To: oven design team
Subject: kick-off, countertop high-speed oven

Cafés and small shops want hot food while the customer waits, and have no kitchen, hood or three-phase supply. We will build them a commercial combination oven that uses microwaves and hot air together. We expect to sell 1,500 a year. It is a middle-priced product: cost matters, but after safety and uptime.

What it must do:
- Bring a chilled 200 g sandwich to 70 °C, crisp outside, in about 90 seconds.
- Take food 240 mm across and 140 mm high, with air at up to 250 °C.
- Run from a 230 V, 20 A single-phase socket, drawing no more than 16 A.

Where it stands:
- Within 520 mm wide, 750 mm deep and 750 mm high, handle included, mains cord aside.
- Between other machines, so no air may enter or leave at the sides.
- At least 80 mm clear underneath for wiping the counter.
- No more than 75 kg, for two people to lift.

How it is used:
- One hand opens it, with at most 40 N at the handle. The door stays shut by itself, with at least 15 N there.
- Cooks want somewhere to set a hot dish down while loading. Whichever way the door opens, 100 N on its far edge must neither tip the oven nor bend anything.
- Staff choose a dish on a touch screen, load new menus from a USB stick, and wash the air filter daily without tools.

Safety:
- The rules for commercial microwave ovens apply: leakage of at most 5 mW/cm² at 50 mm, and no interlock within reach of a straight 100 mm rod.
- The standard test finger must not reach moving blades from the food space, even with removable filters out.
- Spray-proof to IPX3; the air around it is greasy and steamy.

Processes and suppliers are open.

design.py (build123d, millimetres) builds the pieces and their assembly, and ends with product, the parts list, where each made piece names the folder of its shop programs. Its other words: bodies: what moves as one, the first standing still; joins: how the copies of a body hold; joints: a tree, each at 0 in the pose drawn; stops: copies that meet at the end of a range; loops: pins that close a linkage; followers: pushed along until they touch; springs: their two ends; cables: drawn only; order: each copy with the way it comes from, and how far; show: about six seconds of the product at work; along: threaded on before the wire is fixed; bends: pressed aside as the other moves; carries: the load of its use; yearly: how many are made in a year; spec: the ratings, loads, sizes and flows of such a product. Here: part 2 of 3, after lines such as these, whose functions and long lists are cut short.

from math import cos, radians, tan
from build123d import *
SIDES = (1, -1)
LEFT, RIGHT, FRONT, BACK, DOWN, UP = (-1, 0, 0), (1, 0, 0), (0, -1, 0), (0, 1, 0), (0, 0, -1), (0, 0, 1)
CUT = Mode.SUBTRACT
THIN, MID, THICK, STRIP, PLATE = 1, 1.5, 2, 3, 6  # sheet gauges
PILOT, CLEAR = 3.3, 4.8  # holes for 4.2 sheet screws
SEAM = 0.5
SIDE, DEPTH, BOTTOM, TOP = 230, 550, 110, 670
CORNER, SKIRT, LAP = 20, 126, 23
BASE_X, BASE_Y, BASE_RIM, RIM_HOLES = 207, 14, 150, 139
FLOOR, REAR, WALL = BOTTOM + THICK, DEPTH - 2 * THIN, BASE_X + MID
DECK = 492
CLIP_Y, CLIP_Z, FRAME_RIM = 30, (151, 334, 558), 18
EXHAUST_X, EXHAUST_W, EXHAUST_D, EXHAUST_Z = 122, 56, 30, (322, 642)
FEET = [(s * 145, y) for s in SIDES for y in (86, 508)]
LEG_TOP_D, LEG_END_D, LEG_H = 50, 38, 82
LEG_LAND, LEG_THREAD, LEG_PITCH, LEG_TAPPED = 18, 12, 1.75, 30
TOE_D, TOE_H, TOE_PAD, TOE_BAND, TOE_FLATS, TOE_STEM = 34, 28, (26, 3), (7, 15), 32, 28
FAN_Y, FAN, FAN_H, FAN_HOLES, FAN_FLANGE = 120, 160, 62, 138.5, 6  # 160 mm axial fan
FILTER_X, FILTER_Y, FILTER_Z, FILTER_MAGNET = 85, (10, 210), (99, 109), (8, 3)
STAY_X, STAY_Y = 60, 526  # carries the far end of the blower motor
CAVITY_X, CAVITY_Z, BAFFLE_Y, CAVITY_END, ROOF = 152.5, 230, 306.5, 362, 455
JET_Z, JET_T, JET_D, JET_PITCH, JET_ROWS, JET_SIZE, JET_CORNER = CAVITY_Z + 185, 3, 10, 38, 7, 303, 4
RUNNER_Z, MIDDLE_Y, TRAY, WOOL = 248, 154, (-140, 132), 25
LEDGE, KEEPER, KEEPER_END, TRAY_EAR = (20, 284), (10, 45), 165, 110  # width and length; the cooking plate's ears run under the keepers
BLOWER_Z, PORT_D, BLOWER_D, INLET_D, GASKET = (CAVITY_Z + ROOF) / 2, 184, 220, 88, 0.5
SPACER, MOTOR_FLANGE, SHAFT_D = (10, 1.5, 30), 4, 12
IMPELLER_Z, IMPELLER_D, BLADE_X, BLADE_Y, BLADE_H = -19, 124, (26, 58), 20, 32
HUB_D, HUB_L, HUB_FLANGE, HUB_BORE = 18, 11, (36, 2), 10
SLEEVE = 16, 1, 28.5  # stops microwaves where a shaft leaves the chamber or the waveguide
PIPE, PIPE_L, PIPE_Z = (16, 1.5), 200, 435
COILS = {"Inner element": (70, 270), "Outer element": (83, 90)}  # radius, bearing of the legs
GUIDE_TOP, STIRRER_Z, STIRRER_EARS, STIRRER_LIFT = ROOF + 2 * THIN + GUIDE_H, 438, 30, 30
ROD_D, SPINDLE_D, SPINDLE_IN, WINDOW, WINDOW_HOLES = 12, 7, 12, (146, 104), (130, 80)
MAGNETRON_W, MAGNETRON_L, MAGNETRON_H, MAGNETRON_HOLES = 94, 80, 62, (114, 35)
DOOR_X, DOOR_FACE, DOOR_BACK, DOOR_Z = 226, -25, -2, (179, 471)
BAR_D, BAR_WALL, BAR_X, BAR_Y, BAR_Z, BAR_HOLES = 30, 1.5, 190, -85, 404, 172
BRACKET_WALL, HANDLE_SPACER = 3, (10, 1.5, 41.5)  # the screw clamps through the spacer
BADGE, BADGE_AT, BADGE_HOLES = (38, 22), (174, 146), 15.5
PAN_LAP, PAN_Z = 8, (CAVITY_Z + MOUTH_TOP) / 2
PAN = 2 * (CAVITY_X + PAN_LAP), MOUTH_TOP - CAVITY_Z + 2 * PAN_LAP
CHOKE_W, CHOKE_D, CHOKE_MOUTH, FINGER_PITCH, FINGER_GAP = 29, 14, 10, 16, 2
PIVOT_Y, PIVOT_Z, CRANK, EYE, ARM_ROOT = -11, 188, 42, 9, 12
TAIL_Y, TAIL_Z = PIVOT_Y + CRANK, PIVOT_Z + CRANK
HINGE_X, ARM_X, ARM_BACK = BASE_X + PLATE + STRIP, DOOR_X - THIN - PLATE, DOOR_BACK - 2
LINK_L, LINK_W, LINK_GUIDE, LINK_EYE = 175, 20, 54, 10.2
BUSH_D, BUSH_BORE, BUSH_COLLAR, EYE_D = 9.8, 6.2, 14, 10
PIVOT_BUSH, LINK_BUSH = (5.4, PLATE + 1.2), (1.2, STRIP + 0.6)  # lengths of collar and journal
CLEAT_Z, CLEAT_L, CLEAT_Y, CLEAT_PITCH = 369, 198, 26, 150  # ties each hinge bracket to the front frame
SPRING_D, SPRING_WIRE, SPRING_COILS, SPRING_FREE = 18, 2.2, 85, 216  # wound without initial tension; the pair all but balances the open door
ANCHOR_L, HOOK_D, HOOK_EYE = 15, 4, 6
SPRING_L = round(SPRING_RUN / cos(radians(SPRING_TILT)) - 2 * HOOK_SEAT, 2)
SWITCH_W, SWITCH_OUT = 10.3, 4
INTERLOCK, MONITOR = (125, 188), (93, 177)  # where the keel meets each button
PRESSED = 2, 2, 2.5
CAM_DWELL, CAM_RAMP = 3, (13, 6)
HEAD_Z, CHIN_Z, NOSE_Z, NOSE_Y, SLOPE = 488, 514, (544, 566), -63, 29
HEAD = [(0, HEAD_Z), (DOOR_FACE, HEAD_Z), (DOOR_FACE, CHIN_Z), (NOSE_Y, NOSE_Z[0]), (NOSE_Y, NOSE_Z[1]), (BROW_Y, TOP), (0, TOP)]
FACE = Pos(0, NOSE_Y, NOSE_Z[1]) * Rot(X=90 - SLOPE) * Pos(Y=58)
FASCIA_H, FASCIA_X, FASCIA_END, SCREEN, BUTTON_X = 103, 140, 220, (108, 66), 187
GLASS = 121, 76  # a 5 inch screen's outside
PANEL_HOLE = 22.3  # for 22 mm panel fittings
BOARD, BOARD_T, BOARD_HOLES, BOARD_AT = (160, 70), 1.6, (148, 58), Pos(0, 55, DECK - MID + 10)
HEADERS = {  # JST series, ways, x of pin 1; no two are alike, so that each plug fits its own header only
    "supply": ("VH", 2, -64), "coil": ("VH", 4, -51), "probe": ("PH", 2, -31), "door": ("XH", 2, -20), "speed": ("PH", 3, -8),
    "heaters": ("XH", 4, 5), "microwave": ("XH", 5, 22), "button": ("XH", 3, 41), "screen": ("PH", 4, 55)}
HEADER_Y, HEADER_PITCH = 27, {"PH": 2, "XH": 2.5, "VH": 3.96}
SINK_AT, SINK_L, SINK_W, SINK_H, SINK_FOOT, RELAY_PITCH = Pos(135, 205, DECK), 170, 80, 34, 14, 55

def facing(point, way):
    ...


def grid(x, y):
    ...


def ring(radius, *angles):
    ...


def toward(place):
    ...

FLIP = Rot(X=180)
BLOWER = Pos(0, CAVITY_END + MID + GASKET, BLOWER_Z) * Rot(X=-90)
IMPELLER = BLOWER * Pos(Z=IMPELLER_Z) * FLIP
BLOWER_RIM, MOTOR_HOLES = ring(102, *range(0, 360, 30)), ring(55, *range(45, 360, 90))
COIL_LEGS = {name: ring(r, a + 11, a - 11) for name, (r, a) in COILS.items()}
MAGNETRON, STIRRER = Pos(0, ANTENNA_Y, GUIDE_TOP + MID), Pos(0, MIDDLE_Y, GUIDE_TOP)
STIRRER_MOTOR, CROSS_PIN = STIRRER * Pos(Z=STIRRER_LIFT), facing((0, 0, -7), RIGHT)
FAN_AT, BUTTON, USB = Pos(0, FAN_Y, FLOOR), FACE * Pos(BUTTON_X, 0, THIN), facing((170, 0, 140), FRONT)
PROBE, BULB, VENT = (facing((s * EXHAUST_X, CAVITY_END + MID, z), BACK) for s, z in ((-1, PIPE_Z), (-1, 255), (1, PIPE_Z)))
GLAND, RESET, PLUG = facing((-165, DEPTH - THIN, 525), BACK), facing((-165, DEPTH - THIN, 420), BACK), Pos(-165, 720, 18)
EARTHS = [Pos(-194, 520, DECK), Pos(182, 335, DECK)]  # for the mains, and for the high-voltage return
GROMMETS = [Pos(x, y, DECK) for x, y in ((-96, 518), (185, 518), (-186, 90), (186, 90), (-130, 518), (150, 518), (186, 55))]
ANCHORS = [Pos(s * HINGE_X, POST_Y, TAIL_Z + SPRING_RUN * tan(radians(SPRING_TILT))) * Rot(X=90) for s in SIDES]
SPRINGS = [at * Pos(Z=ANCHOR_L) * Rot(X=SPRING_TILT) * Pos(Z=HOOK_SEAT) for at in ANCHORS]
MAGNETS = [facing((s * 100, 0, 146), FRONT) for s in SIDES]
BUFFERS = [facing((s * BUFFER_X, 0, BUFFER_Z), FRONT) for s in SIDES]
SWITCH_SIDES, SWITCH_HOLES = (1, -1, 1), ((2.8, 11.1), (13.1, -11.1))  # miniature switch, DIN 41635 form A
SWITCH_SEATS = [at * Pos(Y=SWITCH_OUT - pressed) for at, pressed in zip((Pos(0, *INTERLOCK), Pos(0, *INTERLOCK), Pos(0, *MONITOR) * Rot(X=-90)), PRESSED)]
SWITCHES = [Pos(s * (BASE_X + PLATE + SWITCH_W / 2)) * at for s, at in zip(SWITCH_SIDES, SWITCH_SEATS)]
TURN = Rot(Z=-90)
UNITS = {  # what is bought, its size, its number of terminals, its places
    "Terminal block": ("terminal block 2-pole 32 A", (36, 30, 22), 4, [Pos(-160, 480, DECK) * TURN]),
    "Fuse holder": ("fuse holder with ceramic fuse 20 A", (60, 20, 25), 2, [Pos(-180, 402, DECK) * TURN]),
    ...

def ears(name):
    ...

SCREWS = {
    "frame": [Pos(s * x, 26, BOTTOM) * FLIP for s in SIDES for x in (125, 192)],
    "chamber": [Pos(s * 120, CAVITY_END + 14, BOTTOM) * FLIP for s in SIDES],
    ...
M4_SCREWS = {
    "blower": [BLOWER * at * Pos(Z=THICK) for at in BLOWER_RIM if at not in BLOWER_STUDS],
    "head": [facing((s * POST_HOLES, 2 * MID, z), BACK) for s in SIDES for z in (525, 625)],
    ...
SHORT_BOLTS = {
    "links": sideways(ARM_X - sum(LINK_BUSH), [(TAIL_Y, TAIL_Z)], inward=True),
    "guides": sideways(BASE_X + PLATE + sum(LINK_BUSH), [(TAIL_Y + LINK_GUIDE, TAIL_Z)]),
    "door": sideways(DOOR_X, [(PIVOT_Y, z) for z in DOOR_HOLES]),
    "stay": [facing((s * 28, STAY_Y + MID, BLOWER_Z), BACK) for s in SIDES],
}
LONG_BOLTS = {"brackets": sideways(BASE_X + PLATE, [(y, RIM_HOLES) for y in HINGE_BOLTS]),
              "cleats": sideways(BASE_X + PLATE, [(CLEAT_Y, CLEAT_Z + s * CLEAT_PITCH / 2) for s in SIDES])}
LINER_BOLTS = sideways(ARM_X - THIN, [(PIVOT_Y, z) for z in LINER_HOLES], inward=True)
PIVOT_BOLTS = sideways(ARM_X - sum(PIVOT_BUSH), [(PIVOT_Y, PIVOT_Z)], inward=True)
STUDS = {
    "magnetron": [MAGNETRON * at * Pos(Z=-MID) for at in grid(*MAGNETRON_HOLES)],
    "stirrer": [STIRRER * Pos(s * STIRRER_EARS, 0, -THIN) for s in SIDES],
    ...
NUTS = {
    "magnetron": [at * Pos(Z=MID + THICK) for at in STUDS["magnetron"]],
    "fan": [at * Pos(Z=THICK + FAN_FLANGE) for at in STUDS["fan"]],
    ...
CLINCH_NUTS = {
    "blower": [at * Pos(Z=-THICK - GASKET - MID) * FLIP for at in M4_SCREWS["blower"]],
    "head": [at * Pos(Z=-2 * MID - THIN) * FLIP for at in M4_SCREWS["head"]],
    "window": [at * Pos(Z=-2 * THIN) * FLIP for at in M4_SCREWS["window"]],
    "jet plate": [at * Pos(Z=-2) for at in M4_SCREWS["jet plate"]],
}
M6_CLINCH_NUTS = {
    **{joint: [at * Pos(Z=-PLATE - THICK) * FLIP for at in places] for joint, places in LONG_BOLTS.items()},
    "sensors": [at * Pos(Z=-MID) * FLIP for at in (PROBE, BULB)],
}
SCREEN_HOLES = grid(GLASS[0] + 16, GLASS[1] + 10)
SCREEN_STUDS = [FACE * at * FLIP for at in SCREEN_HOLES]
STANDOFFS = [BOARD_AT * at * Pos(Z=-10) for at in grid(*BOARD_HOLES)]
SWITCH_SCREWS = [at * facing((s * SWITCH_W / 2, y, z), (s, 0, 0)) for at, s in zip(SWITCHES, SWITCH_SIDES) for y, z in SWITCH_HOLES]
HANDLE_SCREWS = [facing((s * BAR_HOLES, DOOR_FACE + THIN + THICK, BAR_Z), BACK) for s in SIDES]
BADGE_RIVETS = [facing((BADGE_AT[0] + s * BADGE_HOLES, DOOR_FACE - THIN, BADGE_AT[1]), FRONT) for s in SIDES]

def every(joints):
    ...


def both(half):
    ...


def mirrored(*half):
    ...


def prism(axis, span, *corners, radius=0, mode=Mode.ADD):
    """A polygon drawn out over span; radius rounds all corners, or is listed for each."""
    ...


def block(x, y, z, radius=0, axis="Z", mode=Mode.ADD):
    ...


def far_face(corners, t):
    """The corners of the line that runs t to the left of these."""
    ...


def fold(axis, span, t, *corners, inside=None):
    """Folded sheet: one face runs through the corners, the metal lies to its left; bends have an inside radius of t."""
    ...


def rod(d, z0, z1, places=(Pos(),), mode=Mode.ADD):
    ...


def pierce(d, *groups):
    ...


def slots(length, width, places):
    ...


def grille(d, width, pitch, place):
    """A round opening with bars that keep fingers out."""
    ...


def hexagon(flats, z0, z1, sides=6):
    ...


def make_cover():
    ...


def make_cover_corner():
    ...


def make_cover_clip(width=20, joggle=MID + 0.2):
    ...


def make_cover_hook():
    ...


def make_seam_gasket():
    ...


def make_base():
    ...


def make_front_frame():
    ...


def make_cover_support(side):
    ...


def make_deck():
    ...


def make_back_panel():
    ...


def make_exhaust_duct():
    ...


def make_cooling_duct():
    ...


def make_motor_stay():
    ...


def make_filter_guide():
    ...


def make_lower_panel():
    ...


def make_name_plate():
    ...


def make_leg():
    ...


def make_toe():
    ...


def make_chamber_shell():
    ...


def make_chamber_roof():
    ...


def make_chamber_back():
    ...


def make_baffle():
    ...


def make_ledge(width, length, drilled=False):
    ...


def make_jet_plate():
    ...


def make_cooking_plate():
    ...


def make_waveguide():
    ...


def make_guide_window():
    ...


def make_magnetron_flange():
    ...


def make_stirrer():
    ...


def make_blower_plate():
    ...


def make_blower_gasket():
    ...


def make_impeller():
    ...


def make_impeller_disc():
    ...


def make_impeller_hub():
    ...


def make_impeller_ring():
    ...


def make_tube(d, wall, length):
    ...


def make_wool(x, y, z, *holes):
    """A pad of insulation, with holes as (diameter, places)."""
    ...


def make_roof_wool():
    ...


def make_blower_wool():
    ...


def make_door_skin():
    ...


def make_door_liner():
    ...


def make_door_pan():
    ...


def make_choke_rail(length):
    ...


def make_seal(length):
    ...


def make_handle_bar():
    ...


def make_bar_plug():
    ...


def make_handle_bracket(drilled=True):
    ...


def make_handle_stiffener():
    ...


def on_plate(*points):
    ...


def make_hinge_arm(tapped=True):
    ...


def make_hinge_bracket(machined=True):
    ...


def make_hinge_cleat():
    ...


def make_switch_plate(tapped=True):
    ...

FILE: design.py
def make_link():
    half, play = LINK_W / 2, (LINK_EYE - BUSH_D) / 2
    start, end = LINK_GUIDE - 1, LINK_GUIDE + 2 * CRANK - play  # the greased slot's far end stops the door at 90 degrees
    cam, ramp = MONITOR[0] + CAM_DWELL, MONITOR[1] + CAM_RAMP[1]
    keel = [(MONITOR[0] - 17, TAIL_Z), (MONITOR[0] - 7, MONITOR[1]), (cam, MONITOR[1]), (cam + CAM_RAMP[0], ramp), (INTERLOCK[0], ramp), (INTERLOCK[0], TAIL_Z)]
    with BuildPart() as link:
        prism("X", both(STRIP / 2), *[(y - TAIL_Y, z - TAIL_Z) for y, z in keel], radius=[0, 2, 2, 2, 1.5, 0])
        prism("X", both(STRIP / 2), (-half, -half), (LINK_L - 30, -half), (LINK_L - 8, -HOOK_EYE), (LINK_L + HOOK_EYE, -HOOK_EYE), (LINK_L + HOOK_EYE, HOOK_EYE),
              (LINK_L - 8, HOOK_EYE), (LINK_L - 30, half), (-half, half), radius=[half - 1, 20, 20, 5.5, 5.5, 20, 20, half - 1])
        slots(end - start + LINK_EYE, LINK_EYE, [Plane.YZ.location * Pos((start + end) / 2)])
        pierce(LINK_EYE, on_plate((0, 0)))
        pierce(HOOK_D, on_plate((LINK_L, 0)))
    return link.part


def make_bush(collar, journal):
    with BuildPart() as bush:
        rod(BUSH_COLLAR, -journal - collar, -journal)
        rod(BUSH_D, -journal, 0)
        rod(BUSH_BORE, -journal - collar, 0, mode=CUT)
    return bush.part


# Control head: a folded front and sill between two rolled cheeks, welded and dressed

def head_room():
    half, radius = SIDE - THIN, CORNER - THIN
    with BuildPart() as room:
        prism("X", both(SIDE), *far_face(HEAD, -THIN), radius=[0, THIN, 2 * THIN, THIN, THIN, THIN, 0])
        prism("Z", (HEAD_Z, TOP), *mirrored((half, NOSE_Y + THIN), (half, 1)), radius=[0, radius, radius, 0], mode=Mode.INTERSECT)
        prism("Y", (NOSE_Y, 1), *mirrored((half, TOP - THIN), (half, HEAD_Z)), radius=[0, radius, radius, 0], mode=Mode.INTERSECT)
    return room.part


def make_head_front():
    walls = [f for f in head_room().faces() if abs(f.center().X) < 1 and f.center().Y < -THIN and f.center().Z > CHIN_Z + 5]
    with BuildPart() as front:
        add(Solid.thicken(Shell(walls), THIN).moved(FACE.inverse()))
        Box(GLASS[0] + 1, GLASS[1] + 1, 6, mode=CUT)
        pierce(PANEL_HOLE, [Pos(BUTTON_X)])
        pierce(3, SCREEN_HOLES)
    return front.part


def make_head_sill():
    with BuildPart() as sill:  # its seam lies under the nose
        fold("X", both(SIDE - THIN), THIN, (DOOR_FACE, CHIN_Z + 0.75), (DOOR_FACE, HEAD_Z), (0, HEAD_Z))
    return sill.part


def make_head_cheek(side):
    low, high = HEAD_Z + 8, TOP - CORNER - 6
    with BuildPart() as cheek:
        add(Solid.thicken(Shell([f for f in head_room().faces() if f.center().X > SIDE - CORNER]), THIN))
        block((SIDE - 5, SIDE), (-3 * THIN, 0), (low - 1.5, high + 1.5), mode=CUT)
        fold("Z", (low, high), THIN, (SIDE, -8), (SIDE, 0), (SIDE - LAP, 0))
        pierce(5.4, CLINCH_NUTS["head"])
        if side < 0:
            mirror(about=Plane.YZ, mode=Mode.REPLACE)
    return cheek.part


def make_centre_fascia():
    with BuildPart() as fascia:  # it laps over the screen's glass, and its tape seals the joint
        block(both(FASCIA_X - SEAM / 2), both(FASCIA_H / 2), (0, THIN))
        block(both(SCREEN[0] / 2), both(SCREEN[1] / 2), (0, THIN), mode=CUT)
    return fascia.part


def make_end_fascia(side):
    inner, half = side * (FASCIA_X + SEAM / 2), FASCIA_H / 2
    with BuildPart() as fascia:
        prism("Z", (0, THIN), (inner, -half), (side * (FASCIA_END - 3), -half), (side * (FASCIA_END + 1), half), (inner, half), radius=[0, 20, 13, 0])
        if side > 0:
            pierce(PANEL_HOLE, [Pos(BUTTON_X)])
    return fascia.part


# Electrical pieces

def make_control_board():
    with BuildPart() as board:
        block(both(BOARD[0] / 2), both(BOARD[1] / 2), (0, BOARD_T))
        pierce(3.2, grid(*BOARD_HOLES))
    return board.part


SINK = mirrored((SINK_W / 2, SINK_H), (SINK_W / 2, THICK), (SINK_W / 2 + SINK_FOOT, THICK), (SINK_W / 2 + SINK_FOOT, 0), (SINK_W / 2 - 2.5, 0), (SINK_W / 2 - 2.5, SINK_H - 5),
                *[(x + dx, z) for x in (29, 17, 6) for dx, z in ((1, SINK_H - 5), (1, 6), (-1, 6), (-1, SINK_H - 5))])


def make_heat_sink():
    with BuildPart() as sink:
        prism("Y", both(SINK_L / 2), *SINK)
        pierce(CLEAR, [SINK_AT.inverse() * at for at in SCREWS["sink"]])
        pierce(PILOT, [SINK_AT.inverse() * at for at in SCREWS["relays"]])
    return sink.part


# Bought parts

def row(count, pitch=10):
    return [Pos(Y=pitch * (i - (count - 1) / 2)) for i in range(count)]


def unit_terminals(name):
    _, (length, _, height), count, _ = UNITS[name]
    return [Pos(s * (length / 2 - 6), 0, height + 5) * at for s in (-1, 1) for at in row(count // 2, 13)]


TERMINALS = {  # the tips of the other parts' terminals
    "Magnetron": [Pos(38, 0, 85) * Rot(Y=90) * at for at in row(2, 16)] + [Pos(-41, 0, MAGNETRON_H + 9) * at for at in row(2, 16)],
    "Stirrer motor": [Pos(Z=27) * at for at in row(2)],
    "Blower motor": [Pos(27, -53, 135) * Rot(0, 90, 90) * at for at in row(4)],
    "Cooling fan": [Pos(FAN / 2 + 4, 0, 28) * Rot(Y=90) * at for at in row(2)],
    "Door switch": [facing((0, 21, z), BACK) for z in (-6, 4)],
    "Touch screen": [Pos(Z=-18) * Rot(X=180) * TURN * at for at in row(5, 8)],
    "Button": [Pos(Z=-25) * FLIP * at for at in row(2, 8)],
    "USB socket": [Pos(Z=-25) * FLIP],
    "Probe": [Pos(Z=45) * at for at in row(2, 8)],
    "High limit": [Pos(Z=-38) * FLIP * at for at in row(2, 16)],
}


def terminals(places):
    rod(4, -5, 0, places)


def make_unit(name):
    length, width, height = UNITS[name][1]
    with BuildPart() as unit:  # case, fixing ears and insulated terminals in one solid
        block(both(length / 2 + 12), both(width / 2), (0, THICK), 2)
        if name in ("Transformer", "Reactor"):
            block(both(length / 2), both(width * 0.3), (0, height))
            block(both(length / 3), both(width / 2), (height / 6, height * 5 / 6), 8)
        else:
            block(both(length / 2), both(width / 2), (0, height), height / 2 - 2 if name == "Capacitor" else 1.5, "X")
        pierce(CLEAR, ears(name))
        terminals(unit_terminals(name))
    return unit.part


def make_magnetron():
    half, long = MAGNETRON_W / 2, MAGNETRON_L / 2
    with BuildPart() as tube:
        block(both(half), both(long), (0, MAGNETRON_H))
        for z in range(6, MAGNETRON_H - 6, 9):
            block(both(half - 2), both(long), (z, z + 7), mode=CUT)
        block(both(64), both(25), (0, THICK), 3)
        block(both(33), both(33), (MAGNETRON_H, 102), 4)
        block((-46, -36), both(13), (MAGNETRON_H, MAGNETRON_H + 4))
        rod(44, 0, MAGNETRON_H)
        rod(16, -30, 0)
        pierce(CLEAR, grid(*MAGNETRON_HOLES))
        terminals(TERMINALS["Magnetron"])
    return tube.part


def make_stirrer_motor():
    with BuildPart() as motor:
        rod(50, 0, 22)
        block(both(STIRRER_EARS + 6), both(6), (0, THICK), 3)
        pierce(CLEAR, [Pos(s * STIRRER_EARS) for s in SIDES])
        rod(SPINDLE_D + 0.1, 0, 15, mode=CUT)
        terminals(TERMINALS["Stirrer motor"])
    return motor.part


def make_stirrer_spindle():
    with BuildPart() as spindle:
        rod(SPINDLE_D, -SPINDLE_IN, 14.9)
        pierce(2, [CROSS_PIN])
    return spindle.part


def make_stirrer_rod():
    end = STIRRER_Z - STIRRER_MOTOR.position.Z
    with BuildPart() as shaft:  # pinned to the motor's spindle high in the sleeve, so that no metal enters the waveguide
        rod(ROD_D, end, -1)
        block(both(3), both(3), (end - 0.8, end), 1)
        rod(4, end - 1, end + 12, mode=CUT)
        rod(SPINDLE_D + 0.1, -SPINDLE_IN, 0, mode=CUT)
        pierce(2.1, [CROSS_PIN])
    return shaft.part

MOTOR_END = STAY_Y - BLOWER.position.Y
MOTOR_FEET = [BLOWER.inverse() * at * Pos(Z=-MID) for at in SHORT_BOLTS["stay"]]


def make_blower_motor():
    face = THICK + SPACER[2]
    with BuildPart() as motor:
        rod(126, face, face + MOTOR_FLANGE)
        rod(90, face, MOTOR_END)
        block(both(22), (-62, -30), (113, 157), 2, "X")
        rod(6, -12, 0, MOTOR_FEET, CUT)
        rod(5.5, face, face + MOTOR_FLANGE, MOTOR_HOLES, CUT)
        rod(SHAFT_D + 0.1, face, face + 40, mode=CUT)
        terminals(TERMINALS["Blower motor"])
    return motor.part


def make_blower_shaft():
    with BuildPart() as shaft:
        rod(HUB_BORE - 0.02, IMPELLER_Z + 1, IMPELLER_Z + HUB_L)
        chamfer(shaft.edges().sort_by(Axis.Z)[0], 0.5)
        rod(SHAFT_D, IMPELLER_Z + HUB_L, THICK + SPACER[2] + 39.9)
        rod(8, IMPELLER_Z - 13, IMPELLER_Z + 1)
        block(both(5), (-5, -3), (IMPELLER_Z - 13, IMPELLER_Z + 1), mode=CUT)
    return shaft.part

def make_element(name):
    with BuildPart() as element:  # one tube wound in three turns, drawn as rings
        with Locations((0, 0, -22), (0, 0, -34), (0, 0, -46)):
            Torus(COILS[name][0], 3.5)
        for d, z0, z1 in ((8, -51, 36), (16, -3, 0), (10, 0, 12), (4, 36, 45)):
            rod(d, z0, z1, COIL_LEGS[name])
    return element.part


def make_sensor(head_d, leads=()):
    with BuildPart() as sensor:
        rod(4, -40, 0)
        rod(6, -8, 0)
        hexagon(12, 0, 28)
        rod(head_d, 28, 40)
        if leads:
            terminals(leads)
    return sensor.part


def make_high_limit():
    with BuildPart() as limit:  # its reset button stands out of the back panel
        block(both(18), both(22), (-33, -THIN), 2)
        rod(10, -THIN, 8)
        rod(6, 8, 12)
        terminals(TERMINALS["High limit"])
    return limit.part


def make_fan_frame():
    with BuildPart() as fan:
        block(both(FAN / 2), both(FAN / 2), (0, FAN_FLANGE), 8)
        rod(FAN, 0, FAN_H)
        rod(FAN - 6, 0, FAN_H - 4, mode=CUT)
        grille(FAN - 8, 8, 11, Pos(Z=FAN_H))
        rod(8, 6, FAN_H)
        rod(30, FAN_H - 4, FAN_H)
        pierce(CLEAR, grid(FAN_HOLES, FAN_HOLES))
        terminals(TERMINALS["Cooling fan"])
    return fan.part


def make_fan_rotor():
    with BuildPart() as rotor:
        rod(70, 3, FAN_H - 4.2)
        with Locations(*[at * Pos(Z=FAN_H / 2) * Rot(X=-40) for at in ring(51, *range(0, 360, 72))]):  # pitched to blow up, into the cabinet
            Box(44, 44, 2)
        rod(8.1, 5.8, FAN_H, mode=CUT)
    return rotor.part


def make_mesh_filter(length, width, thickness, holes=(), tab=0):
    with BuildPart() as mesh:  # woven mesh in a frame, drawn as slots
        block(both(length / 2), both(width / 2), (0, thickness), 8)
        if tab:
            block(both(25), (-width / 2 - tab, -width / 2 + 4), (0, THIN), 3)
        with Locations(*[at * Pos(Z=thickness / 2) for at in row(int(width / 6) - 3, 6)]):
            Box(length - 34, 4, thickness, mode=CUT)
        for at in holes:
            pierce(CLEAR, [at])
    return mesh.part


def make_door_switch():
    with BuildPart() as switch:
        block(both(SWITCH_W / 2), (0, 16), both(14), 1, "X")
        block(both(4.55), (0, 8), both(2.05), mode=CUT)
        pierce(3.2, on_plate(*SWITCH_HOLES))
        terminals(TERMINALS["Door switch"])
    return switch.part


def make_switch_button():
    with BuildPart() as button:
        block(both(4.5), (0, 7), both(2), [1.9, 0, 0, 1.9], "X")
    return button.part


def make_touch_screen():
    with BuildPart() as screen:
        block(both(GLASS[0] / 2), both(GLASS[1] / 2), (-13, 0))
        block(both(GLASS[0] / 2 + 13), both(GLASS[1] / 2 + 10), (-THIN - THICK, -THIN), 3)
        pierce(3.4, SCREEN_HOLES)
        terminals(TERMINALS["Touch screen"])
    return screen.part


def make_panel_fitting(name):
    with BuildPart() as fitting:
        rod(26, 0, 2.5)
        chamfer(fitting.edges().sort_by(Axis.Z)[-1], 1.5)
        rod(22, -20, 0)
        if name == "Button":
            rod(17.1, -8, 3, mode=CUT)
        else:
            block(both(6.25), both(2.55), (-9, 3), mode=CUT)  # USB type A
        terminals(TERMINALS[name])
    return fitting.part


def make_button_cap():
    with BuildPart() as cap:
        rod(17, -6, 2)
    return cap.part


def make_gland():
    with BuildPart() as gland:
        rod(20, -9, 0)
        hexagon(24, 0, 4)
        rod(23, 4, 26)
        rod(10, -9, 26, mode=CUT)
    return gland.part


def make_grommet():
    with BuildPart() as grommet:
        rod(31, 0, 2)
        rod(28, -MID - 2, -MID)
        rod(25, -MID, 0)
        pierce(20, [Pos()])
    return grommet.part


def make_buffer():
    with BuildPart() as buffer:
        rod(8, 0, -ARM_BACK)
        rod(4, -MID, 0)
        rod(5.5, -MID - 2, -MID)
    return buffer.part


def make_earth_lug():
    with BuildPart() as lug:
        block((-5, 16), both(5), (1, 2), 4)
        rod(5, 1, 8, [Pos(12)])
        pierce(4.3, [Pos()])
    return lug.part


def make_plug():
    with BuildPart() as plug:
        block(both(18), both(25), both(18), 6, "Y")
        rod(4.8, 0, 19, [facing((x, 25, z), BACK) for x, z in ((-9.5, 0), (9.5, 0), (0, 3))])  # NBR 14136, 20 A
    return plug.part


def make_magnet():
    reach = -DOOR_FACE - THIN
    with BuildPart() as magnet:
        rod(20, reach - 6, reach)
        hexagon(7, 0, reach - 6)
        rod(4, -8, 0)
    return magnet.part


def make_spring_anchor():
    with BuildPart() as anchor:
        rod(4, -8, 0)
        hexagon(8, 0, 4)
        block(both(1.5), both(HOOK_EYE), (3, ANCHOR_L + HOOK_EYE), [2, 2, 5.5, 5.5], "X")
        pierce(HOOK_D, on_plate((0, ANCHOR_L)))
    return anchor.part


def make_screw(d, length, head_d, head_h, hex_head=False):
    with BuildPart() as screw:
        if hex_head:
            hexagon(head_d, 0, head_h)
        else:
            rod(head_d, 0, head_h)
            fillet(screw.edges().sort_by(Axis.Z)[-1], head_h * 0.75)
        rod(d, -length, 0)
    return screw.part


def make_flange_bolt(length):
    with BuildPart() as bolt:  # ISO 7380-2
        add(make_screw(6, length, 10.5, 3.3))
        rod(13.6, 0, 1.2)
        with BuildSketch(Plane.XY.offset(1)):
            RegularPolygon(2, 6, major_radius=False)
        extrude(amount=3, mode=CUT)
    return bolt.part


def make_nut(d, flats, height):
    with BuildPart() as nut:
        hexagon(flats, 0, height)
        rod(d, 0, height, mode=CUT)
    return nut.part


def make_rivet():
    with BuildPart() as rivet:
        with BuildSketch(Plane.XZ):
            with BuildLine():
                RadiusArc((0, 1.2), (1.75, 0), 1.9)
                Polyline((1.75, 0), (1, 0), (1, -2), (1.75, -2))
                RadiusArc((1.75, -2), (0, -3.2), 1.9)
                Line((0, -3.2), (0, 1.2))
            make_face()
        revolve(axis=Axis.Z)
    return rivet.part


def make_round(bore, *steps):
    """A small round part from steps of (diameter, from, to)."""
    with BuildPart() as part:
        for step in steps:
            rod(*step)
        if bore:
            rod(bore, -50, 50, mode=CUT)
    return part.part


# Wiring
POWER_LOOM, SIGNAL_LOOM, HV_LOOM = 615, 635, (MAGNETRON * TERMINALS["Magnetron"][0]).position.Z
WIRES = {  # diameter, colour, bend radius, height of its loom
    "L": (3, "brown", 12, POWER_LOOM), "N": (3, "blue", 12, POWER_LOOM), "E": (3, "green", 12, POWER_LOOM), "HV": (4, "white", 20, HV_LOOM),
    "+": (1.5, "red", 6, SIGNAL_LOOM), "-": (1.5, "black", 6, SIGNAL_LOOM), "data": (4, "grey", 24, SIGNAL_LOOM)}
LEAD = 8  # straight length at a terminal


def pins(name, places, tips=None):
    return [[at * tip for tip in tips or TERMINALS[name]] for at in places]


def header(name):
    series, ways, x = HEADERS[name]
    return [BOARD_AT * Pos(x + HEADER_PITCH[series] * i, HEADER_Y, BOARD_T) for i in range(ways)]


def cable(d, finish, points, radius):
    """Straight runs between the points, joined by arcs."""
    runs = [(b - a).normalized() for a, b in zip(points, points[1:])]
    through = [(points[0], runs[0])]
    for corner, u, v in zip(points[1:], runs, runs[1:]):
        half = radians(u.get_angle(v)) / 2
        if half > 0.01:
            setback, crown = radius * tan(half), radius / cos(half) - radius
            through += [(corner - u * setback, u), (corner + (v - u).normalized() * crown, (u + v).normalized()), (corner + v * setback, v)]
    return {"d": d, "finish": finish, "through": [["frame", tuple(p), tuple(way)] for p, way in [*through, (points[-1], runs[-1])]]}


def wire(kind, start, end, *way):
    """From terminal to terminal: over the deck in the loom, in a bow to a near neighbour, or along the given way."""
    d, colour, radius, loom = WIRES[kind]
    a, b = (at.position + toward(at) * (LEAD + radius) for at in (start, end))
    points = [start.position, a, *map(Vector, way), b, end.position]
    for i in range(len(points) - 3, 0, -1):
        hop = points[i:i + 2]
        far = (hop[0] - hop[1]).length > 70
        if all(p.Z > DECK and p.Y > 20 for p in hop) and (far or not way):
            level = loom if far else min(loom, max(a.Z, b.Z) + radius)
            points[i + 1:i + 1] = [Vector(p.X, p.Y, level) for p in hop if p.Z < level - 1]
    return cable(d, colour + " plastic", points, radius)


def down(grommet, z):
    x, y, _ = GROMMETS[grommet].position
    return (x, y, DECK + 15), (x, y, z)


def behind_bracket(grommet, terminal):
    """Down beside the chamber, and round the back of the hinge bracket to a door switch."""
    x, y, z = terminal.position
    return *down(grommet, z), (GROMMETS[grommet].position.X, y + 24, z), (x, y + 24, z)


def wiring():
    ((block_,), (fuse,), (emi,), (contactor,), (supply,), relays, (capacitor,), (hv_fuse,), (rectifier,), (transformer,), (reactor,), (converter,),
     (fan_relay,), (fan_fuse,), (changeover,), (wave_fuse,)) = (pins(name, UNITS[name][3], unit_terminals(name)) for name in UNITS)
    (magnetron,), (stirrer,), (motor,), (fan,) = pins("Magnetron", [MAGNETRON]), pins("Stirrer motor", [STIRRER_MOTOR]), pins("Blower motor", [BLOWER]), pins("Cooling fan", [FAN_AT])
    (screen,), (button,), (usb,) = pins("Touch screen", [FACE]), pins("Button", [BUTTON]), pins("USB socket", [USB])
    interlock, sensing, monitor = pins("Door switch", SWITCHES)
    (probe,), (limit,) = pins("Probe", [PROBE]), pins("High limit", [RESET])
    elements = [[BLOWER * leg * Pos(Z=52) for leg in legs] for legs in COIL_LEGS.values()]
    cord, live, neutral = GLAND * Pos(Z=-9) * FLIP, contactor[3], contactor[4]
    earth, hv_earth = (at * Pos(12, 0, 8) for at in EARTHS)
    under_keel = 225, 168, 134
    return [
        cable(10, "black rubber", [at.position for at in (cord, GLAND * Pos(Z=75), PLUG * Pos(Y=-96), PLUG * Pos(Y=-25))], 40),
        # mains: terminal block, fuse, filter, then the 24 V supply and the contactor
        wire("L", cord, block_[0]), wire("N", cord, block_[1]), wire("E", cord, earth, (-155, 520, 565), (-192, 520, 565)),
        wire("L", block_[2], fuse[0]), wire("L", fuse[1], emi[0]), wire("N", block_[3], emi[1]),
        wire("L", emi[2], contactor[0]), wire("N", emi[3], contactor[1]), wire("L", contactor[0], supply[0]), wire("N", contactor[1], supply[1]),
        # hot air; the changeover relay feeds either the second element or the microwaves, for 3.3 kW in all
        # the leads to the elements are glass-braided silicone
        wire("L", live, changeover[4]), wire("L", changeover[4], relays[0][2]), wire("L", changeover[3], relays[1][2]),
        *[wire("L", relay[3], element[1], *down(0, z)) for relay, element, z in zip(relays, elements, (430, 260))],
        *[wire("N", neutral, element[0], *down(0, z)) for element, z in zip(elements, (430, 260))],
        wire("L", live, reactor[0], *down(1, 440), (110, 470, 410), (110, 470, 230)), wire("L", reactor[1], converter[0], (130, 470, 230)), wire("N", neutral, converter[1], *down(1, 440), (135, 500, 410), (125, 500, 290)),
        *[wire(kind, a, b) for kind, a, b in zip(("L", "L", "L", "E"), converter[4:], motor)],
        # microwaves: fuse, relay, cut-out and interlock in series; the monitor shorts the primary while the door is open
        wire("L", changeover[5], wave_fuse[0]), wire("L", wave_fuse[1], relays[2][2]),
        wire("L", relays[2][3], magnetron[2]), wire("L", magnetron[3], interlock[1], *behind_bracket(3, interlock[1])),
        wire("L", interlock[0], monitor[1], under_keel), wire("L", interlock[0], transformer[0], (192, 168, 182), (192, 400, 260), (90, 420, 257)),
        wire("N", monitor[0], transformer[1], under_keel, (225, 168, 170), (192, 168, 170), (192, 400, 255), (90, 430, 257)), wire("N", neutral, transformer[1], *down(0, 270)),
        *[wire("HV", a, b, *down(1, 440), (100, 520, 400), (90, 500, 270)) for a, b in zip((hv_fuse[0], magnetron[0], magnetron[1]), transformer[3:])],
        wire("HV", hv_fuse[1], capacitor[0]), wire("HV", capacitor[1], magnetron[0]), wire("HV", capacitor[1], rectifier[0]),
        wire("E", rectifier[1], hv_earth), wire("E", earth, transformer[2], *down(0, 280)),
        wire("E", earth, converter[7], *down(1, 440), (135, 525, 410)),
        # fan and stirrer are fed ahead of the contactor, so that cooling goes on when the high limit has tripped
        wire("L", contactor[0], fan_fuse[0]), wire("L", fan_fuse[1], fan_relay[2]), wire("L", fan_relay[3], stirrer[0]), wire("N", contactor[1], stirrer[1]),
        wire("L", fan_relay[3], fan[0], *down(3, 175)), wire("N", contactor[1], fan[1], *down(3, 175)),
        # 24 V: the high limit lies in series with the contactor's coil alone, and the left door switch with the coils of both microwave relays
        wire("+", header("coil")[0], limit[0], *down(4, 460)), wire("+", contactor[2], limit[1], *down(4, 460)), wire("-", header("coil")[1], contactor[5]),
        cable(1.5, "stainless steel", [at.position for at in (BULB * Pos(Z=40), BULB * Pos(Z=70), RESET * Pos(10, 0, -70), RESET * Pos(10, 0, -33))], 15),
        *[wire(kind, a, b, *way) for plug, ends, way in (
            (header("supply"), supply[2:], ()), (header("coil")[2:], fan_relay, ()), (header("heaters"), relays[0], ()), (header("heaters")[2:], relays[1], ()),
            (header("microwave"), relays[2], ()), (header("microwave")[2:], changeover, ()), (header("probe"), probe, down(4, 450)),
            (header("button"), button, [(150, 40, SIGNAL_LOOM)]), (header("speed"), converter[2:], (*down(5, 420), (118, 540, 410), (118, 540, 262))))
          for kind, a, b in zip("+-", plug, ends)],
        *[wire(kind, a, b, *behind_bracket(2, b)) for kind, a, b in zip("+-", header("door"), sensing)],
        *[wire(kind, a, b, (30, 40, SIGNAL_LOOM)) for kind, a, b in zip("+-+-", header("screen"), screen)],
        wire("data", screen[4], usb[0], (120, 55, SIGNAL_LOOM), *down(6, 200)),
    ]


if __name__ == "__main__":
    uprights, crossings = ([Pos(0, DOOR_BACK, PAN_Z) * Rot(Y=turn + a) * Pos(across / 2) for a in (0, 180)] for turn, across in zip((0, 90), PAN))
    wool_z = CAVITY_Z - THIN - WOOL, ROOF + THIN + WOOL
    cavity_y, outer = (MID, CAVITY_END), CAVITY_X + THIN
    shelves = [Pos(0, MIDDLE_Y, RUNNER_Z), Pos(0, MIDDLE_Y, JET_Z), Pos(0, MIDDLE_Y, JET_Z + JET_T + 1) * FLIP]  # the third holds the jet plate down
    walls = ring(CAVITY_X, 0, 180)
    clip, ledge, leg, toe = make_cover_clip(), make_ledge(*LEDGE, drilled=True), make_leg(), make_toe()
    arm, bracket, link, link_bush = make_hinge_arm(), make_hinge_bracket(), make_link(), make_bush(*LINK_BUSH)
    switch, switch_button, relay, grommet = make_door_switch(), make_switch_button(), make_unit("Solid-state relay"), make_grommet()

    def copies(part, places):
        return [at * part for at in places]

    def unit(name):
        return copies(make_unit(name), UNITS[name][3])

    assembly = Compound(children=[
        make_base(),  # Base-1
        make_front_frame(),  # Front frame-1
        make_cover(),  # Cover-1
        *copies(clip, [Pos(Z=z) * Rot(Y=a) * Pos(SIDE - THIN, CLIP_Y) for a in (0, 180) for z in CLIP_Z]),  # Cover clip
        *copies(make_cover_corner(), [Pos(s * (SIDE - CORNER), DEPTH, TOP - CORNER) * Rot(X=90) * Rot(Z=45 - s * 45) for s in SIDES]),  # Cover corner
        Rot(Y=-90) * Pos(TOP - THIN, CLIP_Y) * make_cover_hook(),  # Cover hook-1
        make_seam_gasket(),  # Seam gasket-1
        make_cover_support(1),  # Right cover support-1
        make_cover_support(-1),  # Left cover support-1
        make_deck(),  # Deck-1
        make_back_panel(),  # Back panel-1
        Pos(EXHAUST_X, DEPTH - THIN, EXHAUST_Z[0]) * make_exhaust_duct(),  # Exhaust duct-1
        make_cooling_duct(),  # Cooling duct-1
        make_motor_stay(),  # Motor stay-1
        make_filter_guide(),  # Filter guide-1
        facing((0, FILTER_Y[1], sum(FILTER_Z) / 2 + SEAM), BACK) * make_round(0, (FILTER_MAGNET[0], 0, FILTER_MAGNET[1])),  # Filter magnet-1
        Pos(0, sum(FILTER_Y) / 2, FILTER_Z[0]) * make_mesh_filter(2 * FILTER_X, FILTER_Y[1] - FILTER_Y[0], FILTER_Z[1] - FILTER_Z[0], tab=12),  # Air filter-1
        make_lower_panel(),  # Lower panel-1
        Pos(BADGE_AT[0], DOOR_FACE, BADGE_AT[1]) * Rot(X=90) * make_name_plate(),  # Name plate-1
        *copies(make_rivet(), BADGE_RIVETS),  # Rivet
        *copies(make_magnet(), MAGNETS),  # Magnet
        *copies(leg, [Pos(x, y, TOE_H) for x, y in FEET]),  # Leg
        *copies(toe, [Pos(x, y) for x, y in FEET]),  # Toe
        *copies(make_screw(LEG_THREAD, 20, 18, 7.5, True), [Pos(x, y, FLOOR) for x, y in FEET]),  # Leg bolt
        make_chamber_shell(),  # Chamber shell-1
        make_chamber_roof(),  # Chamber roof-1
        make_chamber_back(),  # Chamber back-1
        make_baffle(),  # Baffle-1
        *copies(ledge, [shelf * at for shelf in shelves for at in walls]),  # Ledge
        *copies(make_ledge(*KEEPER), [Pos(0, KEEPER_END - KEEPER[1] / 2, RUNNER_Z + 2 * THICK) * FLIP * at for at in walls]),  # Plate keeper
        Pos(0, MIDDLE_Y, JET_Z) * make_jet_plate(),  # Jet plate-1
        Pos(0, MIDDLE_Y, RUNNER_Z) * make_cooking_plate(),  # Cooking plate-1
        Pos(0, BAFFLE_Y, BLOWER_Z) * Rot(X=90) * make_mesh_filter(140, 124, 6, [Pos(s * 62) for s in SIDES]),  # Grease filter-1
        *copies(make_round(4, (8, 0, 5.2), (16, 5.2, 9.2)), [at * Pos(Z=THIN + 6) for at in STUDS["filter"]]),  # Thumb nut
        VENT * make_tube(*PIPE, PIPE_L),  # Steam pipe-1
        make_waveguide(),  # Waveguide-1
        Pos(0, MIDDLE_Y, ROOF) * make_guide_window(),  # Guide window-1
        MAGNETRON * make_magnetron_flange(),  # Magnetron flange-1
        MAGNETRON * make_magnetron(),  # Magnetron-1

        *copies(make_nut(4, 7, STIRRER_LIFT), [at * Pos(Z=THIN) for at in STUDS["stirrer"]]),  # Stirrer spacer
        STIRRER_MOTOR * make_stirrer_motor(),  # Stirrer motor-1
        STIRRER_MOTOR * make_stirrer_spindle(),  # Stirrer spindle-1
        STIRRER_MOTOR * CROSS_PIN * Pos(Z=-5) * make_round(0, (2, 0, 10)),  # Stirrer pin-1
        STIRRER_MOTOR * make_stirrer_rod(),  # Stirrer shaft-1
        Pos(0, MIDDLE_Y, STIRRER_Z) * make_stirrer(),  # Stirrer-1
        BLOWER * make_blower_gasket(),  # Blower gasket-1
        BLOWER * make_blower_plate(),  # Blower plate-1
        *copies(make_tube(*SLEEVE), [BLOWER * Pos(Z=THICK), STIRRER]),  # Shaft sleeve
        *copies(make_tube(*SPACER), [BLOWER * at * Pos(Z=THICK) for at in MOTOR_HOLES]),  # Motor spacer
        BLOWER * make_blower_motor(),  # Blower motor-1
        BLOWER * make_blower_shaft(),  # Blower shaft-1
        IMPELLER * make_impeller_hub(),  # Impeller hub-1
        IMPELLER * make_impeller_disc(),  # Impeller disc-1
        IMPELLER * Pos(Z=MID) * make_impeller(),  # Impeller-1
        IMPELLER * Pos(Z=MID + BLADE_H) * make_impeller_ring(),  # Impeller ring-1
        IMPELLER * Pos(Z=MID + THIN) * make_nut(8, 13, 8),  # Impeller nut-1

        *copies(make_screw(5, 40, 9.5, 3.7), [BLOWER * at * Pos(Z=THICK + SPACER[2] + MOTOR_FLANGE) for at in MOTOR_HOLES]),  # Motor screw
        *copies(make_round(5, (6.4, -0.9, 0), (8.7, 0, 2)), [BLOWER * at * FLIP for at in MOTOR_HOLES]),  # M5 clinch nut
        BLOWER * make_element("Inner element"),  # Inner element-1
        BLOWER * make_element("Outer element"),  # Outer element-1
        *copies(make_nut(10, 16, 5), [BLOWER * at * Pos(Z=THICK) for at in every(COIL_LEGS)]),  # Element nut
        *copies(make_round(4, (11, 38, 52)), [BLOWER * at for at in every(COIL_LEGS)]),  # Element connector
        PROBE * make_sensor(14, TERMINALS["Probe"]),  # Probe-1
        BULB * make_sensor(4),  # Limit bulb-1
        RESET * make_high_limit(),  # High limit-1
        RESET * make_nut(10, 16, 5),  # Limit nut-1
        *copies(make_wool(both(WOOL / 2), (2 * THICK, CAVITY_END), wool_z), [Pos(s * (outer + WOOL / 2)) for s in SIDES]),  # Side insulation
        make_wool(both(outer), cavity_y, (wool_z[0], CAVITY_Z - THIN)),  # Floor insulation-1
        make_roof_wool(),  # Roof insulation-1
        make_wool(both(outer + WOOL), (CAVITY_END + MID, CAVITY_END + MID + WOOL), wool_z, (BLOWER_D + 2, [BLOWER]), (PIPE[0] + 10, [PROBE, BULB, VENT])),  # Back insulation-1
        BLOWER * make_blower_wool(),  # Blower insulation-1
        make_door_skin(),  # Door skin-1
        make_door_liner(),  # Door liner-1
        Pos(0, DOOR_BACK, PAN_Z) * make_door_pan(),  # Door pan-1
        *copies(make_choke_rail(PAN[1]), [at * Pos(Y=-THIN) for at in uprights]),  # Short choke rail
        *copies(make_choke_rail(PAN[0]), [at * Pos(Y=-THIN) for at in crossings]),  # Long choke rail
        Pos(0, DOOR_BACK - THIN, PAN_Z) * make_wool(both(PAN[0] / 2 - 2), (-CHOKE_D - THIN, 0), both(PAN[1] / 2 - 2)),  # Door insulation-1
        *copies(make_seal(PAN[1]), uprights),  # Short seal
        *copies(make_seal(PAN[0]), crossings),  # Long seal
        *copies(make_screw(5, 6, 8, 3.5, True), LINER_BOLTS),  # Liner bolt
        *copies(make_buffer(), BUFFERS),  # Door buffer
        Pos(0, BAR_Y, BAR_Z) * Rot(Y=90) * make_handle_bar(),  # Handle bar-1
        *copies(make_bar_plug(), [Pos(s * BAR_X, BAR_Y, BAR_Z) * Rot(Y=s * 90) for s in SIDES]),  # Bar plug
        *copies(make_handle_bracket(), [Pos(s * BAR_HOLES, DOOR_FACE, BAR_Z) * Rot(90, 0, 90 - s * 90) for s in SIDES]),  # Handle bracket
        *copies(make_tube(*HANDLE_SPACER), [facing((s * BAR_HOLES, DOOR_FACE, BAR_Z), FRONT) for s in SIDES]),  # Handle spacer
        Pos(0, DOOR_FACE + THIN, BAR_Z) * Rot(X=-90) * make_handle_stiffener(),  # Handle stiffener-1
        *copies(make_screw(6, 60, 10.5, 3.3), HANDLE_SCREWS),  # Handle screw
        *copies(make_hinge_cleat(), [Pos(0, MID, CLEAT_Z) * Rot(Y=a) * Pos(BASE_X) for a in (0, 180)]),  # Hinge cleat
        *copies(bracket, [Pos(s * (BASE_X + PLATE / 2)) for s in SIDES]),  # Hinge bracket
        *copies(arm, [Pos(s * (ARM_X + PLATE / 2)) for s in SIDES]),  # Hinge arm
        *copies(link, [Pos(s * HINGE_X, TAIL_Y, TAIL_Z) for s in SIDES]),  # Link
        *copies(make_bush(*PIVOT_BUSH), PIVOT_BOLTS),  # Pivot bush
        *copies(make_flange_bolt(18), PIVOT_BOLTS),  # Pivot bolt
        *copies(link_bush, SHORT_BOLTS["links"] + SHORT_BOLTS["guides"]),  # Link bush
        *copies(make_tube(SPRING_D, SPRING_WIRE, SPRING_L), SPRINGS),  # Door spring
        *copies(make_spring_anchor(), ANCHORS),  # Spring anchor
        *copies(switch, SWITCHES),  # Door switch
        *copies(switch_button, [at * Pos(Y=pressed - SWITCH_OUT) for at, pressed in zip(SWITCHES, PRESSED)]),  # Switch button
        *copies(make_screw(3, 20, 5.6, 2.4), SWITCH_SCREWS),  # Switch screw
        *copies(make_switch_plate(), [Pos(s * (BASE_X - STRIP / 2)) * at for s, at in zip(SWITCH_SIDES, SWITCH_SEATS)]),  # Switch plate
        FACE * make_head_front(),  # Head front-1
        make_head_sill(),  # Head sill-1
        make_head_cheek(1),  # Right cheek-1
        make_head_cheek(-1),  # Left cheek-1
        FACE * make_centre_fascia(),  # Centre fascia-1
        FACE * make_end_fascia(1),  # Right fascia-1
        FACE * make_end_fascia(-1),  # Left fascia-1
        FACE * make_touch_screen(),  # Touch screen-1
        *copies(make_round(0, (3, 0, 8)), SCREEN_STUDS),  # Screen stud
        *copies(make_nut(3, 5.5, 2.4), [at * Pos(Z=THIN + THICK) for at in SCREEN_STUDS]),  # Screen nut
        BUTTON * make_panel_fitting("Button"),  # Button-1
        BUTTON * make_button_cap(),  # Button cap-1
        USB * make_panel_fitting("USB socket"),  # USB socket-1
        *copies(make_nut(22, 25, 3), [BUTTON * Pos(Z=-2 * THIN) * FLIP, USB * Pos(Z=-MID) * FLIP]),  # Panel nut
        BOARD_AT * make_control_board(),  # Control board-1
        *copies(make_round(3, (4.2, 0, 10)), STANDOFFS),  # Standoff
        *copies(make_screw(3, 6, 5.6, 2.4), [at * Pos(Z=10 + BOARD_T) for at in STANDOFFS]),  # Board screw
        SINK_AT * make_heat_sink(),  # Heat sink-1
        *unit("Solid-state relay"),  # Solid-state relay
        *unit("Terminal block"),  # Terminal block
        *unit("Fuse holder"),  # Fuse holder
        *unit("Mains filter"),  # Mains filter
        *unit("Contactor"),  # Contactor
        *unit("Power supply"),  # Power supply
        *unit("Capacitor"),  # Capacitor
        *unit("HV fuse holder"),  # HV fuse holder
        *unit("Rectifier"),  # Rectifier
        *unit("Transformer"),  # Transformer
        *unit("Reactor"),  # Reactor
        *unit("Converter"),  # Converter
        *unit("Fan relay"),  # Fan relay
        *unit("Fan fuse"),  # Fan fuse
        *unit("Changeover relay"),  # Changeover relay
        *unit("Microwave fuse"),  # Microwave fuse
        FAN_AT * make_fan_frame(),  # Cooling fan-1
        FAN_AT * make_fan_rotor(),  # Fan rotor-1
        *copies(make_round(0, (4, 0, 15)), [at * Pos(Z=-MID) for at in EARTHS]),  # Earth stud
        *copies(make_round(4.3, (8, 0, 1)), EARTHS),  # Earth lock washer
        *copies(make_earth_lug(), EARTHS),  # Earth lug
        *copies(grommet, GROMMETS),  # Grommet
        GLAND * make_gland(),  # Cable gland-1
        GLAND * Pos(Z=-THIN) * FLIP * make_nut(20, 26, 5),  # Gland nut-1
        PLUG * make_plug(),  # Plug-1
        *copies(make_screw(4.2, 9.5, 8, 3.5), every(SCREWS)),  # Sheet screw
        *copies(make_screw(4, 8, 8, 3.1), every(M4_SCREWS)),  # M4 screw
        *copies(make_flange_bolt(10), every(SHORT_BOLTS)),  # Short bolt
        *copies(make_flange_bolt(14), every(LONG_BOLTS)),  # Long bolt
        *copies(make_round(0, (4, 0, 15)), every(STUDS)),  # Stud
        *copies(make_nut(4, 7, 4.2), every(NUTS)),  # Nut
        *copies(make_round(4, (5.4, -0.9, 0), (7.9, 0, 2)), every(CLINCH_NUTS)),  # Clinch nut
        *copies(make_round(6, (8.7, -0.9, 0), (11, 0, 4)), every(M6_CLINCH_NUTS)),  # M6 clinch nut
    ])


# The product

FIXINGS = {"Sheet screw": SCREWS, "M4 screw": M4_SCREWS, "Short bolt": SHORT_BOLTS, "Long bolt": LONG_BOLTS,
           "Stud": STUDS, "Nut": NUTS, "Clinch nut": CLINCH_NUTS, "M6 clinch nut": M6_CLINCH_NUTS}


def each(name, count, first=1):
    return [f"{name}-{i}" for i in range(first, first + count)]


def one(*names):
    return [f"{name}-1" for name in names]


def fixings(kind, joint):
    joints = FIXINGS[kind]
    before = list(joints)[:list(joints).index(joint)]
    return each(kind, len(joints[joint]), 1 + sum(len(joints[other]) for other in before))


def put(names, way=None, travel=25):
    """One step; way is where it comes from, or a list of moves from its place outward."""
    moves = {"path": way} if isinstance(way, list) else {"from": tuple(way), "travel": travel} if way else {}
    return {"put": names.split(", ") if isinstance(names, str) else names, **moves}


def drive(kind, joint):
    """Steps for one joint's fasteners, a step for each direction; studs go in point first."""
    ways = {}
    for name, at in zip(fixings(kind, joint), FIXINGS[kind][joint]):
        ways.setdefault(tuple(round(v) * (-1 if kind == "Stud" else 1) for v in toward(at)), []).append(name)
    return [put(names, way, 16) for way, names in ways.items()]


def group(name, way, travel, *steps):
    return [{"group": name, "steps": list(steps)}, put("@" + name, way, travel)]


def join(kind, host, *names):
    return [[name, host, kind] for name in names]


def made(material, finish, *names, **more):
    return {name: {"folder": name.lower().replace(" ", "_"), "material": material, "finish": finish, **more} for name in names}


def bought(what, finish, material, grams, *names, **more):
    return {name: {"bought": what, "finish": finish, "material": material, "grams": grams, **more} for name in names}


def thread(d, pitch, z0, z1, male=True, at=Pos()):
    return {"male": male, "d": d, "pitch": pitch, "from": tuple((at * Pos(Z=z0)).position), "to": tuple((at * Pos(Z=z1)).position)}


def hinge(name, on, moves, at, axis, **more):
    return {"name": name, "type": "hinge", "on": on, "moves": moves, "at": tuple(at), "axis": tuple(axis), **more}


def slide(name, at, axis, travel, **more):
    return {**hinge(name, "frame", name, at, axis, range=travel, **more), "type": "slide"}


STAINLESS, BRUSHED = "stainless steel 304", "stainless steel"
UNIT_GRAMS = 60, 50, 320, 330, 230, 110, 260, 20, 15, 7500, 1100, 600, 70, 30, 70, 30
OUT = toward(FACE)
HANDS = [("right", 1, 1, RIGHT, LEFT), ("left", 2, -1, LEFT, RIGHT)]  # name, copy, sign, outward, inward

product = {
    "name": "Commercial high-speed combination oven (microwave and convection)",
    "yearly": 1500,
    "pieces": {
        **made("stainless steel 430", BRUSHED, "Cover", "Cover clip", "Cover corner", "Cover hook", "Back panel", "Exhaust duct", "Lower panel", "Name plate"),
        **made("galvanised steel DX51D", "zinc steel", "Base", "Right cover support", "Left cover support", "Deck", "Cooling duct", "Filter guide", "Motor stay"),
        **made(STAINLESS, BRUSHED, "Front frame", "Chamber shell", "Chamber roof", "Chamber back", "Baffle", "Ledge", "Plate keeper", "Steam pipe", "Waveguide",
               "Magnetron flange", "Blower plate", "Shaft sleeve", "Motor spacer", "Impeller", "Impeller disc", "Impeller ring", "Impeller hub",
               "Hinge cleat", "Door skin", "Door liner", "Door pan", "Short choke rail", "Long choke rail", "Handle bar", "Bar plug", "Handle bracket", "Handle spacer",
               "Handle stiffener", "Head front", "Head sill", "Right cheek", "Left cheek"),
        **made("spring steel", "blackened steel", "Door spring"),
        **made("structural steel S355", "zinc steel", "Hinge bracket", "Hinge arm", "Link", "Switch plate"),
        **made("phosphor bronze", "bronze", "Pivot bush", "Link bush"),
        **made("aluminium 5052-H32", "aluminium", "Stirrer", "Cooking plate"),
        **made("aluminium 6063-T6", "aluminium", "Heat sink"),
        **made("silicone", "black rubber", "Short seal", "Long seal"),
        **made("PC", "dark grey plastic", "Centre fascia", "Right fascia", "Left fascia"),
        **made("FR4", "green plastic", "Control board"),
        "Sheet screw": {"bought": "TAPPING 4.2x9.5"},  # ISO 7049 ST4.2, pitch 1.4
        **{name: {"bought": what, "material": STAINLESS, "finish": BRUSHED} for name, what in {
            "Switch screw": "ISO7045 M3x20", "Board screw": "ISO7045 M3x6", "Rivet": "RIVET 2x2", "Screen nut": "ISO4032 M3",
            "Element nut": "ISO4035 M10x1", "Limit nut": "ISO4035 M10x1", "Stirrer pin": "ISO2338 2x10", "Thumb nut": "DIN466 M4"}.items()},
        **{name: {"bought": what, "material": "stainless steel A286", "finish": BRUSHED} for name, what in {  # harder than the sheet that they clinch, also when hot
            "Stud": "STUD M4x15", "Earth stud": "STUD M4x15", "Screen stud": "STUD M3x8", "Standoff": "STANDOFF M3x10",
            "Clinch nut": "CLINCH M4", "M5 clinch nut": "CLINCH M5", "M6 clinch nut": "CLINCH M6"}.items()},
        **{name: {"bought": f"{what} M{d}x{length}, high-temperature thread lock", "material": STAINLESS, "finish": BRUSHED, "threads": [thread(d, pitch, 0, -length)]}
           for name, (what, d, pitch, length) in {
               "Short bolt": ("flanged button screw ISO 7380-2", 6, 1, 10), "Long bolt": ("flanged button screw ISO 7380-2", 6, 1, 14),
               "Pivot bolt": ("flanged button screw ISO 7380-2", 6, 1, 18), "Handle screw": ("button screw ISO 7380-1", 6, 1, 60),
               "M4 screw": ("pan screw ISO 7045", 4, 0.7, 8), "Motor screw": ("pan screw ISO 7045", 5, 0.8, 40),
               "Leg bolt": ("hex bolt ISO 4017", LEG_THREAD, LEG_PITCH, 20), "Liner bolt": ("hex bolt DIN 933", 5, 0.8, 6)}.items()},
        **bought("adjustable catering leg 110 mm, M12", BRUSHED, STAINLESS, 230, "Leg", threads=[thread(LEG_THREAD, LEG_PITCH, z, z + LEG_TAPPED, False) for z in (0, LEG_H - LEG_TAPPED)]),
        **bought("adjustable catering leg 110 mm, M12", BRUSHED, STAINLESS, 110, "Toe", threads=[thread(LEG_THREAD, LEG_PITCH, TOE_H, TOE_H + TOE_STEM)]),
        **bought("hexagon spacer M4 x 30, tapped through", BRUSHED, STAINLESS, 7, "Stirrer spacer", threads=[thread(4, 0.7, 0, STIRRER_LIFT, False)]),
        **bought("push-in silicone buffer 8 x 4 for a 4 hole", "black rubber", "silicone", 0.3, "Door buffer"),
        **bought("self-adhesive silicone foam tape 22 x 3", "black rubber", "foam", 8, "Seam gasket"),
        "Filter magnet": {"bought": "MAGNET 8x3"},
        **bought("all-metal lock nut DIN 980 M4", BRUSHED, STAINLESS, 1, "Nut", threads=[thread(4, 0.7, 0, 4.2, False)]),
        **bought("all-metal lock nut ISO 7042 M8", BRUSHED, STAINLESS, 6, "Impeller nut", threads=[thread(8, 1.25, 0, 8, False)]),
        **bought("graphite gasket sheet 0.6, cut to size", "dark grey paint", "graphite", 7, "Blower gasket"),
        **bought("mica waveguide cover 1.0, cut to size", "#b9b09c paint", "mica", 32, "Guide window"),
        **bought("silicone-bonded mica board 3.0 for 500 C, food grade, punched to size by its maker", "#b9b09c paint", "mica", 565, "Jet plate"),
        **bought("spring anchor with eye M4", "zinc steel", "steel", 4, "Spring anchor", threads=[thread(4, 0.7, 0, -8)]),
        **bought("panel nut M22x1", "chrome", "brass", 4, "Panel nut", threads=[thread(22, 1, 0, 3, False)]),
        **bought("cable gland M20x1.5 with cord grip", "black plastic", "PA6", 12, "Cable gland", threads=[thread(20, 1.5, 0, -9)]),
        **bought("locknut M20x1.5", "black plastic", "PA6", 2, "Gland nut", threads=[thread(20, 1.5, 0, 5, False)]),
        **bought("open grommet for a 25 hole", "black rubber", "rubber", 3, "Grommet"),
        **bought("earthed mains plug 250 V 20 A", "black plastic", "PVC", 70, "Plug"),
